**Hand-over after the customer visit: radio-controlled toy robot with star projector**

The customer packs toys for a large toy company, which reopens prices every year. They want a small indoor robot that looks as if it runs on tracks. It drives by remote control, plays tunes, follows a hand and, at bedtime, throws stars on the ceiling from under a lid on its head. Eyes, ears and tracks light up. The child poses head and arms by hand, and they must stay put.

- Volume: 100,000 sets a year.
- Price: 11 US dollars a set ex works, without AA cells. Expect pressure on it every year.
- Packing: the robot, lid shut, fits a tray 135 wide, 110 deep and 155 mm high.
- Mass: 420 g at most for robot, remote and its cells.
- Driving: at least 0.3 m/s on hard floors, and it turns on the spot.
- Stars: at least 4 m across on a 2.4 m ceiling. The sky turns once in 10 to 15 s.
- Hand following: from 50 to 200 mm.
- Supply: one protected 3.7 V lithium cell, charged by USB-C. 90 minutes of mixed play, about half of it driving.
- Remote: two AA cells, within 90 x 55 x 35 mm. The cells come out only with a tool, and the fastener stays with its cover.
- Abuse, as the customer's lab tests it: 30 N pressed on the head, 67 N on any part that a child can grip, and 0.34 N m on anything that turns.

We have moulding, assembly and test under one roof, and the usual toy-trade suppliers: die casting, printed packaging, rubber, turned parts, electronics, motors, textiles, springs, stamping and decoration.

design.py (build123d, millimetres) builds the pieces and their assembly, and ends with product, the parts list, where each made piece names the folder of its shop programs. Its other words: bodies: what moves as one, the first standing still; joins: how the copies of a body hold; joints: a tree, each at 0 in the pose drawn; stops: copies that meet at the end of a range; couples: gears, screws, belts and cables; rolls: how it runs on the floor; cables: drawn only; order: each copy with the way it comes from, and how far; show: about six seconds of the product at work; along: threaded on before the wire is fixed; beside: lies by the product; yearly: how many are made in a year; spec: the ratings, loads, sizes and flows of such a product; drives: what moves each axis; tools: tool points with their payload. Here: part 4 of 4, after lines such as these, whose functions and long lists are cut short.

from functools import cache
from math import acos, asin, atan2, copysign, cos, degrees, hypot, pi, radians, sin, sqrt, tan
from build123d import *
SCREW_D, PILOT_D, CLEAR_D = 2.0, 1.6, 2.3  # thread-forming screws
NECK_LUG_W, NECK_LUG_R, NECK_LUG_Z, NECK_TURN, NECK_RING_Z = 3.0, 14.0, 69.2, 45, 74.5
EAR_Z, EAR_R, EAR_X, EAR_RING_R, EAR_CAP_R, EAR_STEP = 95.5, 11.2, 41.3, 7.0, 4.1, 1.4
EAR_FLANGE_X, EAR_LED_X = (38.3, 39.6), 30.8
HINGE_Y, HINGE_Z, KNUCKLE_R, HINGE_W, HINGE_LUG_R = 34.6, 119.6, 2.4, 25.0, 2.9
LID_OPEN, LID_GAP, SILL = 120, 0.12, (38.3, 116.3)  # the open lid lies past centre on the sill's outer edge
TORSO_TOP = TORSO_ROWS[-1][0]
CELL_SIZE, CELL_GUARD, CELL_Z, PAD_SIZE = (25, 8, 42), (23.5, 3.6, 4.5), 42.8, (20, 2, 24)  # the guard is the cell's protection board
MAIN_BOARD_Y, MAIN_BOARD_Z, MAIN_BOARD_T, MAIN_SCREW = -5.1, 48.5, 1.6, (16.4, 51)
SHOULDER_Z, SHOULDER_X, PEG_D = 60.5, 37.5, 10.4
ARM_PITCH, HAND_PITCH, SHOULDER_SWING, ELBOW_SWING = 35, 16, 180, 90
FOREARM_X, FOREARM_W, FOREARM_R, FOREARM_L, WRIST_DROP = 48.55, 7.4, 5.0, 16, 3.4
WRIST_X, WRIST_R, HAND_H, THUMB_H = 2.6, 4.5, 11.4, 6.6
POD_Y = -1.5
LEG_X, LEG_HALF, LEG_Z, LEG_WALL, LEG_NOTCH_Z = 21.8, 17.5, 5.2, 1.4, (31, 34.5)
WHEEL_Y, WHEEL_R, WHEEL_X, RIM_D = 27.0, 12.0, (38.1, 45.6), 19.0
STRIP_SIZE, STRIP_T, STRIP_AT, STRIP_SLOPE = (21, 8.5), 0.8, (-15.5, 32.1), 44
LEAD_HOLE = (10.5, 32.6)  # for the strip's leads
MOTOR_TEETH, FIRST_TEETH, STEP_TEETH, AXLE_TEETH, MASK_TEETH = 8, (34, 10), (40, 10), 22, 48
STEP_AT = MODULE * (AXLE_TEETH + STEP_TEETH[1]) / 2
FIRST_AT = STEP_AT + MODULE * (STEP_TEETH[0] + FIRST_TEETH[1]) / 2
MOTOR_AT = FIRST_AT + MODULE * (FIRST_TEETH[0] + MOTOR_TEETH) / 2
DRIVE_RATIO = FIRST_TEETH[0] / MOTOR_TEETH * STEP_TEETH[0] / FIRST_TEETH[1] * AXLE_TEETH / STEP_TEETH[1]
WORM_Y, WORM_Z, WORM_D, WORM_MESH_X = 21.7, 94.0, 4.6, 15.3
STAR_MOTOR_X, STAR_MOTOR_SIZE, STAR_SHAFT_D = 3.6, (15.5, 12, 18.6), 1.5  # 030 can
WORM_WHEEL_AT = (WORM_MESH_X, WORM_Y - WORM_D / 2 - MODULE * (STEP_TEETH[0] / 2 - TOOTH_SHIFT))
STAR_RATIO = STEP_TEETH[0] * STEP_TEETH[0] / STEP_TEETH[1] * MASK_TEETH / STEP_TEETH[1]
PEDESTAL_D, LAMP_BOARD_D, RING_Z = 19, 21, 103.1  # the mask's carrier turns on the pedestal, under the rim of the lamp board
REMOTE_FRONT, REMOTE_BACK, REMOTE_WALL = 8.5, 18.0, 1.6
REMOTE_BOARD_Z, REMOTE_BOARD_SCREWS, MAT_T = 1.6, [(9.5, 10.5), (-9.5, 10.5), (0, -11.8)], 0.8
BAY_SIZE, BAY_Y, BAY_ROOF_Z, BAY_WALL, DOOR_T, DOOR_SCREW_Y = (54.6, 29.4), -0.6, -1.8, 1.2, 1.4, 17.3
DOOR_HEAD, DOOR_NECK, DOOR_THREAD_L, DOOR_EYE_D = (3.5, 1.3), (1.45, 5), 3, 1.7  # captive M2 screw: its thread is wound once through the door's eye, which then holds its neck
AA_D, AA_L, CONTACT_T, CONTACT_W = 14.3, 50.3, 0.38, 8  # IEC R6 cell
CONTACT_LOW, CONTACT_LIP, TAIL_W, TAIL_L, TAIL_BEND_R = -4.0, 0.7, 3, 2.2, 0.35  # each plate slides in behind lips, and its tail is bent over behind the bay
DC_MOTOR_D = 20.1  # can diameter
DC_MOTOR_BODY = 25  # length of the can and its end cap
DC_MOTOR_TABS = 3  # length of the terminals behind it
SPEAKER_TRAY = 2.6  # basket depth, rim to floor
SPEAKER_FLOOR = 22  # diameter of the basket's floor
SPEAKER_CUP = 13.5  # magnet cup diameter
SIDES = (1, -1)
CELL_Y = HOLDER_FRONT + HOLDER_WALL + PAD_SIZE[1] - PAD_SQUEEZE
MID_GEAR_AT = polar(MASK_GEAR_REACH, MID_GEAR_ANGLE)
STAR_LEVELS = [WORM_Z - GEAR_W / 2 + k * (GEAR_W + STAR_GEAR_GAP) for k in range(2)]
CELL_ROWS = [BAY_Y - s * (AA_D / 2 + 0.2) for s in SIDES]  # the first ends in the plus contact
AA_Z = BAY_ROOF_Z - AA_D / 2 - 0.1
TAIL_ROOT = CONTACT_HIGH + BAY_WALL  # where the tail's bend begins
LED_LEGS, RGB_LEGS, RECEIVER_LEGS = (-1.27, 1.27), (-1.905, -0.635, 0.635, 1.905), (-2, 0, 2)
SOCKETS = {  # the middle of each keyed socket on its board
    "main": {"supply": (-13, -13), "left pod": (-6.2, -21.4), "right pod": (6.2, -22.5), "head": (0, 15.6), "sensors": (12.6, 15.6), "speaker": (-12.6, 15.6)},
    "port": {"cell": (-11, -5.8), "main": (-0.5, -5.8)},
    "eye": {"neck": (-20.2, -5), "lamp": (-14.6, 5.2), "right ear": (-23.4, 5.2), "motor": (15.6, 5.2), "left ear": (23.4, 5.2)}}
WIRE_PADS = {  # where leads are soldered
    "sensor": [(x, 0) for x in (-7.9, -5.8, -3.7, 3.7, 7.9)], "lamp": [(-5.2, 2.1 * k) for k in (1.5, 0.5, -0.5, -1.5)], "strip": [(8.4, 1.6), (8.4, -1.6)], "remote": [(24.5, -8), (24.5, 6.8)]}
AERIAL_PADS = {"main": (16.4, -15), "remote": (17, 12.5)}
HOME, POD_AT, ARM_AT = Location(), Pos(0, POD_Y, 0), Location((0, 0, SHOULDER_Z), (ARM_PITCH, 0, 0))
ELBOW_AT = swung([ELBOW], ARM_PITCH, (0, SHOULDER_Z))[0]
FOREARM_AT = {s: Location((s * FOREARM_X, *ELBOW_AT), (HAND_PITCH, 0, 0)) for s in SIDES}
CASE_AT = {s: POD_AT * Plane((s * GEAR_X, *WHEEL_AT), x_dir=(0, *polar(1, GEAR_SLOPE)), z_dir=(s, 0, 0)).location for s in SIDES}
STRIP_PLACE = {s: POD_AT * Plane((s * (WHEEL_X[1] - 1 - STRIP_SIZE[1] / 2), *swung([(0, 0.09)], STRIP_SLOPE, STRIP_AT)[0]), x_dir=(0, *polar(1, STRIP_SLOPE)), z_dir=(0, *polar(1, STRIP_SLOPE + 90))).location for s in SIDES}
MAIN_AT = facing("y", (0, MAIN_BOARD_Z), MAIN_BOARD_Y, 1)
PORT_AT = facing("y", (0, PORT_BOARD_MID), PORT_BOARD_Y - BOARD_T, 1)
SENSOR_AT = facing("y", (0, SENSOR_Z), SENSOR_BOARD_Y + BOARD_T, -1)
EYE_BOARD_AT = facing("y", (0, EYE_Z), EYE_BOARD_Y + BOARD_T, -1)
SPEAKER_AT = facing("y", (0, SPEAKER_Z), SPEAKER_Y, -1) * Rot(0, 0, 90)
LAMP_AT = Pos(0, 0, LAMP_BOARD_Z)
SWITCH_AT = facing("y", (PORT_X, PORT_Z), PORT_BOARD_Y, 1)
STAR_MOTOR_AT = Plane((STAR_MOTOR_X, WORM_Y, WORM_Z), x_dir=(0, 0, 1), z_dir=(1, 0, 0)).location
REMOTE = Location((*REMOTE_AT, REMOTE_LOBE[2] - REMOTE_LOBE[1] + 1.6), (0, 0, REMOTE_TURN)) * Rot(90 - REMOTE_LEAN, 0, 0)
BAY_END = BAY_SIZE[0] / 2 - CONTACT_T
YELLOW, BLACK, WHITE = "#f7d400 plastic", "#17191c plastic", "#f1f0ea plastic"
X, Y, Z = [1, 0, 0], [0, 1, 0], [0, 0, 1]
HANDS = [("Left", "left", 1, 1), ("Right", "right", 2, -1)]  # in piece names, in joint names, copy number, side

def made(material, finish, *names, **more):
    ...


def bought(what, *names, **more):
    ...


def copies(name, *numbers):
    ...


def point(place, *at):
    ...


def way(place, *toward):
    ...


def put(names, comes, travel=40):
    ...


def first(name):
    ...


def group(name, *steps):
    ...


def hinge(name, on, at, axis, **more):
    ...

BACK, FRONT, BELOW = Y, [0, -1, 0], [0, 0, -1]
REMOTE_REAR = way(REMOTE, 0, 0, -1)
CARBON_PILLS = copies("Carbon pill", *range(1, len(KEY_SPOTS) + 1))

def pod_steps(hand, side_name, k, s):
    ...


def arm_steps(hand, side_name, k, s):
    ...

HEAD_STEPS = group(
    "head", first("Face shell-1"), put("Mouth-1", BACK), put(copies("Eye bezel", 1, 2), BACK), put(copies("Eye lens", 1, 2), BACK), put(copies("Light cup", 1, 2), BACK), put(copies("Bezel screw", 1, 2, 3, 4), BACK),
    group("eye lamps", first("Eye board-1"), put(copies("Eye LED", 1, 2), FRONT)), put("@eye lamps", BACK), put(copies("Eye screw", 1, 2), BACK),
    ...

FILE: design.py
REMOTE_STEPS = group(
    "remote", first("Remote top-1"), group("keys", first("Keypad-1"), put(CARBON_PILLS, REMOTE_REAR)), put("@keys", REMOTE_REAR),
    group("remote circuit", first("Remote board-1"), put("Remote lamp-1", way(REMOTE, 0, 0, 1))), put("@remote circuit", REMOTE_REAR),
    put(copies("Remote board screw", 1, 2, 3), REMOTE_REAR),
    group("battery bay", first("Remote bottom-1"), put("Door insert-1", REMOTE_REAR), group("bridge", first("Cell bridge-1"), put("Cell spring-1", way(REMOTE, 1, 0, 0))), put("@bridge", REMOTE_REAR),
          group("minus contact", first("Cell contact-2"), put("Cell spring-2", way(REMOTE, -1, 0, 0))), put("@minus contact", REMOTE_REAR), put("Cell contact-1", REMOTE_REAR)),
    put("@battery bay", REMOTE_REAR), put(copies("Remote screw", 1, 2, 3, 4), REMOTE_REAR), put(copies("AA cell", 1, 2), REMOTE_REAR),
    {**put("Battery door-1", way(REMOTE, 0, 1, -0.4)), "turn": {"at": point(REMOTE, 0, BAY_Y - BAY_SIZE[1] / 2, -REMOTE_BACK), "axis": way(REMOTE, 1, 0, 0), "angle": -20}}, put("Door screw-1", REMOTE_REAR))

RED, GROUND, SIGNALS = "red plastic", "black plastic", ["yellow plastic", "green plastic", "blue plastic", "white plastic"] * 2
POWER_WIRE, SIGNAL_WIRE = 0.9, 0.6  # 26 and 32 AWG, thin-walled


def plug(body, place, at, ways, pitch, face=0):
    """The contacts of a JST PH (2 mm) or SH (1 mm) plug in its socket, from pin 1; face is 0 for the underside, or the board's thickness."""
    return lands(body, place, [(at[0] + pitch * (k - (ways - 1) / 2), at[1], face) for k in range(ways)], (0, 0, 1 if face else -1), 2.5 + 1.5 * pitch)


def lands(body, place, spots, toward, straight=0):
    """For each wire, the points by which it leaves its terminal."""
    along = Vector(way(place, *toward)).normalized()
    return [[(body, Vector(point(place, *at)) + along * run, along) for run in sorted({0, straight})] for at in spots]


def wires(d, colours, starts, route, ends):
    """Wires side by side; the route has a body, a point and the step from wire to wire."""
    cables = []
    for k, (colour, start, end) in enumerate(zip(colours, starts, ends)):
        stops = [*start, *((body, Vector(at) + Vector(step) * (k - (len(starts) - 1) / 2), None) for body, at, step in route), *((body, at, -along) for body, at, along in reversed(end))]
        heading = lambda i: stops[i][2] or ((stops[i][1] - stops[i - 1][1]).normalized() + (stops[i + 1][1] - stops[i][1]).normalized()).normalized()
        cables.append({"d": d, "finish": colour, "through": [[body, [round(v, 2) for v in at], [round(v, 3) for v in heading(i)]] for i, (body, at, _) in enumerate(stops)]})
    return cables


def through(body, *points, side=1, place=HOME):
    return [(body, point(place, side * at[0], *at[1:]), way(place, side * step[0], *step[1:])) for at, step in points]


def main_plug(name, ways, pitch):
    return plug("torso", MAIN_AT, SOCKETS["main"][name], ways, pitch, MAIN_BOARD_T)


def eye_plug(name, ways):
    return plug("neck", EYE_BOARD_AT, SOCKETS["eye"][name], ways, 1)


def side_leads(name, s):
    """Drive motor, light strip and ear of one side."""
    pins, one = main_plug(f"{name} pod", 4, 2)[::s], (0, 0, 0)  # the right socket is turned round, so that both leads have one pin-out
    tab = lambda up, toward: lands("torso", CASE_AT[s], [(MOTOR_AT, s * up * 0.33 * DC_MOTOR_D, 0.4 - DC_MOTOR_BODY - DC_MOTOR_TABS)], (toward[0], s * toward[1], toward[2]))
    hole_y, hole_z = LEAD_HOLE[0] + POD_Y, LEAD_HOLE[1]
    to_strip = through("torso", ((11, 7.4, 31.2), (-0.9, 0.6, 0.3)), ((17, hole_y, hole_z), (0, 0.8, 0)), ((LEG_X + 6, hole_y, hole_z), (0, 0, 0.8)), ((35, hole_y - 1, hole_z), (0.5 * s, 0.6 * s, 0)),
                       *(((40.3, y, z), (step * s, 0, 0)) for y, z, step in ((4.4, 35.4, 0.8), (1.4, 39.4, 0.9), (-3.2, 41, 1.4), (-8, 41.4, 2.6))), side=s)
    strip_pads = lands("torso", STRIP_PLACE[s], [(*at, STRIP_T + SIGNAL_WIRE / 2) for at in WIRE_PADS["strip"]], (1, 0, 0.15))
    ear_legs = lands("neck", HOME, [(s * (EAR_LED_X - 1.6), y, EAR_Z + 0.2) for y in LED_LEGS[::-s]], Z)
    return [*wires(POWER_WIRE, [RED], pins[2:3], through("torso", ((8.8, 6.2, 24.4), one), ((15.5, 3, 22.6), one), side=s), tab(-1, (0, -0.4, -1))),
            *wires(POWER_WIRE, [GROUND], pins[3:], through("torso", ((5, 6.6, 31), one), ((12, 6.8, 34.4), one), ((18.4, 4.6, 34.4), one), ((20, -1.5, 34.8), one), side=s), tab(1, (0.8, -0.6, -0.2))),
            *wires(SIGNAL_WIRE, [RED, SIGNALS[2]], pins[:2], to_strip, strip_pads),
            *wires(SIGNAL_WIRE, [RED, GROUND], eye_plug(f"{name} ear", 2), through("neck", ((27.4, -4.6, 103.6), (0.6 * s, -1.2 * s, 0)), side=s), ear_legs)]


def remote_lead(colour, k, s):
    """Its slack hangs in the pocket beside the battery bay."""
    y, x, z = CELL_ROWS[k], BAY_END + CONTACT_T + TAIL_L - 0.6, AA_Z + TAIL_ROOT + TAIL_BEND_R + CONTACT_T + SIGNAL_WIRE / 2
    loop = through("torso", *(((x + u, y + s * v, z - w), (0, 0, 0)) for u, v, w in ((2.2, -1.8, 2.8), (1.9, -2.2, 9.8), (1.9, -1.4, 12.2), (1.9, 0.6, 13), (1.9, 2.6, 12.2), (1.9, 3.4, 9.8), (1.9, 3.4, 2.8), (-1.1, 2.8, -0.1))), place=REMOTE)
    return wires(SIGNAL_WIRE, [colour], lands("torso", REMOTE, [(x, y, z)], (1, -0.3 * s, 0)), loop, lands("torso", REMOTE, [(*WIRE_PADS["remote"][k], REMOTE_BOARD_Z)], (0.6, 0.6 * s, -0.5)))


CABLES = [
    *wires(POWER_WIRE, [RED, GROUND, SIGNALS[0]], lands("torso", HOME, [(x, CELL_Y + CELL_SIZE[1] / 2 + 1.8, CELL_Z + CELL_SIZE[2] / 2 - 2.5) for x in (8.6, 7.4, 6.2)], Y),
           through("torso", ((7.6, -8.4, 64.6), (-1, 0, 0)), ((8, -4, 69), (-1, 0, 0)), ((8.3, 2.6, 66.4), (-1, 0, 0)), ((6.5, 1.4, 56), (-1, 0, 0)), ((5.5, -0.8, 44), (-1, 0, 0)),
                   *((at, (-1, 0, 0)) for at in ((5.5, 0.4, 40.6), (5.7, 3.2, 39.4), (6.1, 6, 40.6), (7, 7.2, 43.8))), ((10.4, 7.2, 49.4), (-1.6, 0, 0))), plug("torso", PORT_AT, SOCKETS["port"]["cell"], 3, 2)),
    *wires(POWER_WIRE, [RED, GROUND, SIGNALS[3]], plug("torso", PORT_AT, SOCKETS["port"]["main"], 3, 2),
           through("torso", ((0.4, 6.6, 48.8), (-1.6, 0, 0)), ((0.5, 10.5, 38), (-1, 0, 0)), ((2.5, 15, 30), (-1, 0, 0)), ((5.5, 20, 33.5), (-1, 0, 0)), ((8.5, 18, 42), (-1, 0, 0)),
                   ((11.4, 12.4, 43), (-1, 0, 0)), ((12.8, 7, 38), (-1.6, 0, 0))), main_plug("supply", 3, 2)),
    *wires(SIGNAL_WIRE, [RED, GROUND], main_plug("speaker", 2, 1),
           through("torso", ((13.8, 4, 61), (-0.8, 0, 0)), ((18.6, 3, 49), (-0.7, 0, -0.4)), ((20.2, -4, 44.6), (0, 0, -0.8)), ((19.4, -16, 42), (0, 0, -0.8)), ((14.6, -21.7, 40.7), (0, 0, -1.4))),
           lands("torso", SPEAKER_AT, [(s * SPEAKER_CUP * 0.1, -(SPEAKER_FLOOR + SPEAKER_CUP) / 4, -SPEAKER_TRAY - 1.6) for s in SIDES], FRONT)),
    *wires(SIGNAL_WIRE, [SIGNALS[0], SIGNALS[3], RED, GROUND, SIGNALS[1]], main_plug("sensors", 5, 1),
           through("torso", ((-12.6, 3.7, 67.2), (-0.9, 0, 0)), ((-12.2, 0.4, 70.3), (-0.8, 0, 0)), ((-9, -5, 69.2), (-0.7, -0.4, 0)), ((-3.2, -10.4, 68.6), (-2.4, -0.3, 0))),
           lands("torso", SENSOR_AT, [(*at, 0) for at in reversed(WIRE_PADS["sensor"])], BELOW)),
    *wires(SIGNAL_WIRE, [RED, GROUND, *SIGNALS], main_plug("head", 10, 1),
           through("torso", ((0, 3.6, 68), (-0.8, 0, 0))) + through("neck", ((0, 0, 76), (-0.45, -0.5, 0)), ((-4.6, -2.8, 80.4), (0, -0.7, 0)), ((-14, -4.4, 79.9), (0, -0.7, 0)),
                                                                       ((-21, -5, 85), (0.2, -0.7, 0)), ((-20.6, -8.4, 92), (0.8, -0.2, 0))), eye_plug("neck", 10)),
    *wires(SIGNAL_WIRE, [RED, *SIGNALS], eye_plug("lamp", 4),
           through("neck", ((-18, -8.6, 104.8), (0.7, 0.5, 0)), ((-22.6, -4, 102), (0.5, 0.6, 0)), ((-22.4, -0.6, 97.6), (0, 0.8, 0)), ((-17, 0, 95.6), (0, 0.9, 0)),
                   ((-11, 0, 95.8), (0, 1, 0)), ((-6.2, 0, 98.4), (0, 1.4, 0))),
           lands("neck", LAMP_AT, [(*at, 0) for at in WIRE_PADS["lamp"]], BELOW, 4)),
    *wires(SIGNAL_WIRE, [RED, GROUND], eye_plug("motor", 2),
           through("neck", ((20, -7.6, 105), (0.7, -0.5, 0)), ((24.2, 1, 104.6), (0.8, 0, 0)), ((21.6, 14, 104.2), (0.7, 0.4, 0)), ((9, 23.4, 104), (0.2, 0.8, 0)), ((-14.8, WORM_Y + 0.6, 104.8), (0, 5, 0)), ((-18.4, WORM_Y, 100), (0, 9.4, 0))),
           lands("neck", STAR_MOTOR_AT, [(0.75, s * 5, -STAR_MOTOR_SIZE[2] - 2.5) for s in SIDES], X)),
    *(cable for _, name, _, s in HANDS for cable in side_leads(name, s)),
    *remote_lead(RED, 0, -1), *remote_lead(GROUND, 1, 1),
    *wires(SIGNAL_WIRE, [SIGNALS[3]], lands("torso", MAIN_AT, [(*AERIAL_PADS["main"], MAIN_BOARD_T)], Z), through("torso", ((-16.2, 1, 38), (0, 0, 0))), lands("torso", HOME, [(-16, 2, 61)], BELOW)),
    *wires(SIGNAL_WIRE, [SIGNALS[3]], lands("torso", REMOTE, [(*AERIAL_PADS["remote"], REMOTE_BOARD_Z)], (-1, 0.5, -1)), through("torso", ((12, 14.2, 0.2), (0, 0, 0)), place=REMOTE), lands("torso", REMOTE, [(-13, 14.2, 0.2)], X))]

product = {
    "name": "Star-projecting toy robot with remote control",
    "yearly": 100000,
    "pieces": {
        **made("ABS", YELLOW, "Front shell", "Back shell", "Face shell", "Rear head shell", "Lid", "Ear cap", "Shoulder peg", "Outer plate", "Remote top", "Remote bottom", "Battery door",
               *(f"{hand[0]} {name}" for hand in HANDS for name in ("inner arm shell", "outer arm shell", "inner plate"))),
        **made("ABS", BLACK, "Collar", "Chest panel", "Belly grille", "Eye bezel", "Mouth", "Left forearm", "Right forearm", "Projector base", "Projector cover", "Projector bowl", "Wheel"),
        **made("ABS", WHITE, "Light cup", "Gear case", "Gear cover", "Cell holder"),
        **made("acetal (POM)", WHITE, "Motor pinion", "First gear", "Step gear", "Axle gear", "Worm", "Mid gear", "Roller"),
        **made("acetal (POM)", BLACK, "Mask carrier"),
        **made("PP", "#e4e9e8 plastic", "Left band", "Right band"),
        **made("acrylic", "#12a2ea plastic", "Eye lens"),  # translucent, like the two bands
        **made("PC", "#1c1e24 plastic", "Ear ring"),  # smoked, so that the ear's LED shines through
        **made("PC", "clear", "Projector dome"),
        **made("steel DC01", "blackened steel", "Star mask"),
        **made("TPE", "black rubber", "Tyre"),
        **made("silicone", "#b4c4cc rubber", "Keypad"),
        **made("foam", "dark grey foam", "Cell pad"),
        **made("cold-heading steel C10C", "nickel", "Axle", "Roller pin", "Lid pin", "Gear pin", "Projector pin"),
        **made("brass C260", "nickel", "Cell contact", "Cell bridge", set=True),
        **made("spring steel", "nickel", "Cell spring"),
        **made("FR4", "green", "Main board", "Port board", "Sensor board", "Eye board", "Lamp board", "Light strip", "Remote board"),
        **bought("TAPPING 2.6x12", "Peg screw"), **bought("TAPPING 2x12", "Main board screw"), **bought("TAPPING 2x10", "Hip screw"),
        **bought("TAPPING 2x8", "Torso screw", "Head screw", "Eye screw", "Bezel screw", "Pod screw"),
        **bought("TAPPING 2x6", "Lamp screw", "Bowl screw", "Drive screw", "Remote screw", "Projector screw", "Elbow screw", "Gear case screw"),
        **bought("TAPPING 2x5", "Port board screw", "Sensor screw", "Remote board screw", "Mask screw"),
        **bought("captive screw M2 x 8, cross pan head, necked shank", "Door screw", material="steel", finish="nickel", grams=0.2,
                 threads=[{"male": True, "d": SCREW_D, "pitch": 0.4, "from": [0, 0, -DOOR_NECK[1]], "to": [0, 0, -DOOR_NECK[1] - DOOR_THREAD_L]}]),
        **bought("INSERT M2x4", "Door insert"),
        **bought("ORING 16x1", "Neck O-ring"), **bought("ORING 10x1.5", "Shoulder O-ring"), **bought("ORING 6x1", "Elbow O-ring"), **bought("ORING 2x1", "Lid O-ring"),
        **bought("CELL AA", "AA cell", grams=23),
        **bought("small brushed DC motor 130, 3.7 V, 13000 rpm, knurled shaft, spark suppressor built in", "Drive motor", material="steel", finish="zinc steel", grams=16.6),
        **bought("small brushed DC motor 130, 3.7 V, 13000 rpm, knurled shaft, spark suppressor built in", "Drive motor shaft", material="steel", finish="steel", grams=0.27),
        **bought("small brushed DC motor 030, 3.7 V, 4600 rpm, knurled shaft, spark suppressor built in", "Projector motor", material="steel", finish="zinc steel", grams=10.5),
        **bought("small brushed DC motor 030, 3.7 V, 4600 rpm, knurled shaft, spark suppressor built in", "Projector motor shaft", material="steel", finish="steel", grams=0.16),
        **bought("small loudspeaker 28 x 5, 8 ohm, 0.5 W", "Speaker basket", material="zinc steel", finish="zinc steel", grams=5.2),
        **bought("small loudspeaker 28 x 5, 8 ohm, 0.5 W", "Speaker cone", material="paper or polyester film", finish="black", grams=0.16, flexible=True),
        **bought("small loudspeaker 28 x 5, 8 ohm, 0.5 W", "Speaker gasket", material="grey board", finish="grey", grams=0.08),
        **bought("small loudspeaker 28 x 5, 8 ohm, 0.5 W", "Speaker terminals", material="epoxy board with solder pads", finish="green", grams=0.03),
        **bought("lithium polymer pouch cell 802540, 3.7 V, 800 mAh, with protection board and thermistor", "Lithium cell", material="foil pouch, lithium polymer", finish="silver foil", grams=16),
        **bought("slide switch SPDT, 8.6 x 4.4, 2 mm travel, lever 4", "Switch body", material="zinc steel", finish="zinc steel", grams=0.37),
        **bought("slide switch SPDT, 8.6 x 4.4, 2 mm travel, lever 4", "Switch lever", material="pom", finish="black plastic", grams=0.04),
        **bought("USB-C socket, 6 pins, upright, 7.5 high, 5 V 3 A", "Charging socket", material="stainless steel", finish="steel", grams=0.6),
        **bought("5 mm RGB LED, diffused, common anode, 20 mA", "Eye LED", material="epoxy", finish="white plastic", grams=0.3),
        **bought("5 mm LED, white and blue, with its resistor, 10 mA", "Ear LED", material="epoxy", finish="clear", grams=0.3),
        **bought("5 mm infrared receiver module, 38 kHz, 2.5 to 5.5 V", "Infrared receiver", material="epoxy", finish="black plastic", grams=0.3),
        **bought("3 mm infrared LED, 940 nm, 15 mA, 0.02 W", "Infrared emitter", material="epoxy", finish="#3a3d48 plastic", grams=0.15),
        **bought("conductive carbon pill for keypads, 2.5 x 0.5, 100 ohm", "Carbon pill", material="carbon-filled silicone", finish="black rubber", grams=0.003),
        **bought("3 mm red LED, 5 mA", "Remote lamp", material="epoxy", finish="#c0281e plastic", grams=0.15)},
    "bodies": {
        "torso": ["Front shell-1"],
        "neck": ["Face shell-1", "Rear head shell-1", "Eye board-1", "Mouth-1", "Projector base-1", "Projector cover-1", "Projector motor-1", "Projector bowl-1", "Projector dome-1", "Lamp board-1",
                 *(f"{name}-{k}" for k in (1, 2) for name in ("Lid pin", "Lid O-ring", "Eye bezel", "Eye lens", "Light cup", "Eye LED", "Eye screw", "Ear ring", "Ear cap", "Ear LED", "Projector pin", "Lamp screw")),
                 *copies("Head screw", 1, 2, 3, 4), *copies("Bezel screw", 1, 2, 3, 4), *copies("Projector screw", 1, 2, 3), *copies("Bowl screw", 1, 2, 3)],
        "lid": ["Lid-1"], "power switch": ["Switch lever-1"],
        "star mask": ["Mask carrier-1", "Star mask-1", *copies("Mask screw", 1, 2)], "projector mid gear": ["Mid gear-1"], "worm wheel": ["Step gear-3"], "worm": ["Projector motor shaft-1", "Worm-1"],
        **{f"{name} {part}": members for hand, name, k, _ in HANDS for part, members in (
            ("shoulder", [f"{hand} inner arm shell-1", f"{hand} outer arm shell-1", f"Shoulder peg-{k}", f"Peg screw-{k}", f"Elbow screw-{k}"]), ("elbow", [f"{hand} forearm-1", f"Elbow O-ring-{k}"]),
            ("wheel", [f"Axle-{k}", f"Axle gear-{k}", f"Wheel-{k}", f"Tyre-{k}"]), ("step gear", [f"Step gear-{k}"]), ("first gear", [f"First gear-{k}"]),
            ("rotor", [f"Drive motor shaft-{k}", f"Motor pinion-{k}"]), ("roller", [f"Roller-{k}"]))}},
    "joins": [  # every pressed pin, axle and motor shaft is knurled, and drawn plain
        ["Chest panel-1", "Front shell-1", "glue"], ["Belly grille-1", "Front shell-1", "glue"], ["Speaker gasket-1", "Front shell-1", "glue"], ["Cell pad-1", "Lithium cell-1", "glue"],
        ["Mouth-1", "Face shell-1", "glue"], ["Switch body-1", "Port board-1", "solder"], ["Charging socket-1", "Port board-1", "solder"], ["Remote lamp-1", "Remote board-1", "solder"],
        *([led, "Sensor board-1", "solder"] for led in ("Infrared receiver-1", *copies("Infrared emitter", 1, 2))),
        *([pill, "Keypad-1", "glue"] for pill in CARBON_PILLS),
        ["Worm-1", "Projector motor shaft-1", "press"], ["Cell spring-1", "Cell bridge-1", "solder"], ["Cell spring-2", "Cell contact-2", "solder"], ["Door insert-1", "Remote bottom-1", "press"],
        *(join for hand, _, k, _ in HANDS for join in (
            [f"Lid pin-{k}", "Rear head shell-1", "press"], [f"Eye LED-{k}", "Eye board-1", "solder"], [f"Ear cap-{k}", f"Ear ring-{k}", "glue"], [f"Ear LED-{k}", f"Ear ring-{k}", "glue"],
            [f"Projector pin-{k}", "Projector base-1", "press"], [f"Light strip-{k}", f"{hand} inner plate-1", "glue"], [f"Roller pin-{k}", f"{hand} inner plate-1", "press"],
            [f"Gear pin-{2 * k - 1}", f"Gear case-{k}", "press"], [f"Gear pin-{2 * k}", f"Gear case-{k}", "press"], [f"Motor pinion-{k}", f"Drive motor shaft-{k}", "press"],
            [f"Axle gear-{k}", f"Axle-{k}", "press"], [f"Wheel-{k}", f"Axle-{k}", "press"], [f"Tyre-{k}", f"Wheel-{k}", "press"]))],  # the tyre is stretched on
    "joints": [
        hinge("neck", "torso", (0, 0, TORSO_TOP), Z, range=[-NECK_TURN, NECK_TURN], holds_by=["Neck O-ring-1", "Rear head shell-1"]),
        hinge("lid", "neck", (0, HINGE_Y, HINGE_Z), [-1, 0, 0], range=[0, LID_OPEN], holds_by=["Lid O-ring-1", "Lid-1"]),
        hinge("star mask", "neck", (0, 0, RING_Z), Z), hinge("projector mid gear", "neck", (*MID_GEAR_AT, STAR_LEVELS[1]), Z),
        hinge("worm wheel", "neck", (*WORM_WHEEL_AT, WORM_Z), Z), hinge("worm", "neck", (STAR_MOTOR_X, WORM_Y, WORM_Z), X),
        {"name": "power switch", "type": "slide", "on": "torso", "moves": "power switch", "at": point(SWITCH_AT, 0, 0, 4), "axis": way(SWITCH_AT, 1, 0, 0), "range": [0, 2]},
        *(joint for hand, name, k, s in HANDS for joint in (
            hinge(f"{name} shoulder", "torso", (s * SHOULDER_X, 0, SHOULDER_Z), [-1, 0, 0], range=[0, SHOULDER_SWING], holds_by=[f"Shoulder O-ring-{k}", f"Shoulder peg-{k}"]),
            hinge(f"{name} elbow", f"{name} shoulder", (s * FOREARM_X, *ELBOW_AT), X, range=[0, ELBOW_SWING], after={f"{name} shoulder": 110}, holds_by=[f"Elbow O-ring-{k}", f"{hand} outer arm shell-1"]),
            hinge(f"{name} roller", "torso", (s * (WHEEL_X[0] + 3), POD_Y + WHEEL_Y, WHEEL_R), X),
            *(hinge(f"{name} {part}", "torso", point(CASE_AT[s], x, 0, z), X) for part, x, z in (("wheel", 0, -6), ("step gear", STEP_AT, 4), ("first gear", FIRST_AT, 4), ("rotor", MOTOR_AT, 0)))))],
    "stops": [
        {"joint": "lid", "at": 0, "between": ["Lid-1", "Face shell-1"]}, {"joint": "lid", "at": LID_OPEN, "between": ["Lid-1", "Rear head shell-1"]},
        *({"joint": "neck", "at": s * NECK_TURN, "between": ["Rear head shell-1", "Back shell-1"]} for s in SIDES),
        *({"joint": f"{name} shoulder", "at": at, "between": [f"Shoulder peg-{k}", "Back shell-1"]} for _, name, k, _ in HANDS for at in (0, SHOULDER_SWING)),
        *({"joint": f"{name} elbow", "at": at, "between": [f"{hand} forearm-1", f"{hand} outer arm shell-1"]} for hand, name, _, _ in HANDS for at in (0, ELBOW_SWING))],
    "couples": [
        {"follows": "worm wheel", "drive": "worm", "ratio": 1 / STEP_TEETH[0], "between": ["Step gear-3", "Worm-1"]},
        {"follows": "projector mid gear", "drive": "worm wheel", "ratio": -STEP_TEETH[1] / STEP_TEETH[0], "between": ["Mid gear-1", "Step gear-3"]},
        {"follows": "star mask", "drive": "projector mid gear", "ratio": -STEP_TEETH[1] / MASK_TEETH, "between": ["Mask carrier-1", "Mid gear-1"]},
        *(couple for _, name, k, _ in HANDS for couple in (
            {"follows": f"{name} step gear", "drive": f"{name} wheel", "ratio": -AXLE_TEETH / STEP_TEETH[1], "between": [f"Step gear-{k}", f"Axle gear-{k}"]},
            {"follows": f"{name} first gear", "drive": f"{name} step gear", "ratio": -STEP_TEETH[0] / FIRST_TEETH[1], "between": [f"First gear-{k}", f"Step gear-{k}"]},
            {"follows": f"{name} rotor", "drive": f"{name} first gear", "ratio": -FIRST_TEETH[0] / MOTOR_TEETH, "between": [f"Motor pinion-{k}", f"First gear-{k}"]}))],
    # The 130 motor gives 0.7 mN m at 10,500 rpm, and 1.5 at the 0.6 A to which its bridge holds it, through gears of 70%; the 030 motor 0.2 at 3,800 rpm and 1.1 stalled, and turns the star mask at 5 rpm.
    "drives": [
        *({"joint": f"{name} wheel", "by": [f"Drive motor-{k}", f"Drive motor shaft-{k}"], "rated": round(0.0007 * DRIVE_RATIO * 0.7, 3), "peak": round(0.0015 * DRIVE_RATIO * 0.7, 3),
           "speed": round(10500 * 6 / DRIVE_RATIO)} for _, name, k, _ in HANDS),
        {"joint": "worm", "by": ["Projector motor-1", "Projector motor shaft-1"], "rated": 0.0002, "peak": 0.0011, "speed": 3800 * 6}],
    "tools": [{"on": f"{hand} forearm-1", "at": point(FOREARM_AT[s], s * WRIST_X, -33, -WRIST_DROP), "payload_kg": 0} for hand, _, _, s in HANDS],  # the claws are open and carry nothing
    "rolls": {"along": FRONT, "wheels": [[f"{name} {part}", f"{piece}-{k}"] for _, name, k, _ in HANDS for part, piece in (("wheel", "Tyre"), ("roller", "Roller"))]},
    "beside": ["Remote bottom-1"],
    # Rails: the USB-C socket gives 5 V, 0.5 A to the TP4056, which charges the protected cell with 0.4 A and reads its thermistor (cell lead).
    # The cell gives VBAT, 3.7 V, 2 A, through the fuse and the transistors of the power switch (supply lead); an MCP1700 makes 3.0 V, 0.25 A for controller, radio and memory.
    # A DRV8833 has a bridge of 1.5 A for each drive motor (0.3 A running), and chops its current at 0.6 A; the controller reads both shunts and cuts off a motor that is held for a second.
    # With head (0.31 A), speaker (0.15 A, from a PAM8302, speaker lead) and light strips (0.05 A, one transistor, pod leads) the rail carries 1.7 A at most.
    # The controller flashes the two infrared emitters at 38 kHz and reads the receiver module (sensor lead). The ten wires through the neck carry VBAT and eight signals to the
    # eye board, whose transistors switch the eyes, the ears, the three lamp colours and the projector's motor (ear, lamp and motor leads).
    # The power switch cuts all drives. The remote runs on 3 V, 20 mA from two AA cells. The two single wires are the 2.4 GHz aerials.
    "cables": CABLES,
    "order": [
        first("Front shell-1"), put("Chest panel-1", FRONT), put("Belly grille-1", FRONT), put([f"Speaker {part}-1" for part in ("basket", "cone", "gasket", "terminals")], BACK),
        group("sensing collar", first("Collar-1"), group("sensors", first("Sensor board-1"), put(["Infrared receiver-1", *copies("Infrared emitter", 1, 2)], FRONT)), put("@sensors", BACK),
              put(copies("Sensor screw", 1, 2), BACK)), put("@sensing collar", BACK),
        *(step for hand in HANDS for step in (arm_steps(*hand), put(f"@{hand[1]} arm", BACK, 60), pod_steps(*hand), put(f"@{hand[1]} pod", BACK, 70))),
        group("sleeved cell", first("Lithium cell-1"), put("Cell pad-1", FRONT), put("Cell holder-1", Z, 50)), put("@sleeved cell", BACK),
        put(copies("Hip screw", 1, 2), BACK), put("Main board-1", BACK), put(copies("Main board screw", 1, 2), BACK), HEAD_STEPS, put("@head", BACK, 50),
        group("back", first("Back shell-1"), group("ports", first("Port board-1"), put(["Switch body-1", "Switch lever-1"], BACK), put("Charging socket-1", BACK)), put("@ports", FRONT), put(copies("Port board screw", 1, 2), FRONT)),
        put("@back", BACK, 70), put(copies("Torso screw", 1, 2, 3, 4), BACK), REMOTE_STEPS, put("@remote", Z, 60)],
    "show": [
        {"move": {"power switch": 2}, "seconds": 0.3}, {"light": True, "seconds": 0.2},
        {"move": {"roll": -70, "neck": 40, "left shoulder": 130, "right shoulder": 50}, "seconds": 1.3},
        {"move": {"roll": 0, "neck": -40, "left shoulder": 70, "right shoulder": 150, "left elbow": 50, "right elbow": 70}, "seconds": 1.3},
        {"move": {"neck": 0, "lid": LID_OPEN, "left shoulder": 100, "right shoulder": 100, "left elbow": 0, "right elbow": 0}, "seconds": 1},
        {"move": {"worm": 75 * STAR_RATIO}, "seconds": 2.5, "steady": True}],
    "spec": {"grams": 370, "size": [None, None, 140], "volts": 3.7, "run_hours": 1.5,
             "loads": [{"on": "Lid-1", "newtons": 30, "way": BELOW, "at": [0, 0, 140]},
                       {"on": "Left forearm-1", "newtons": 67, "way": X, "at": point(FOREARM_AT[1], WRIST_X, -30, -WRIST_DROP)},
                       *({"joint": joint, "newton_metres": 0.34} for joint in ("left shoulder", "left elbow", "neck", "lid"))]},  # the right arm mirrors the left
}
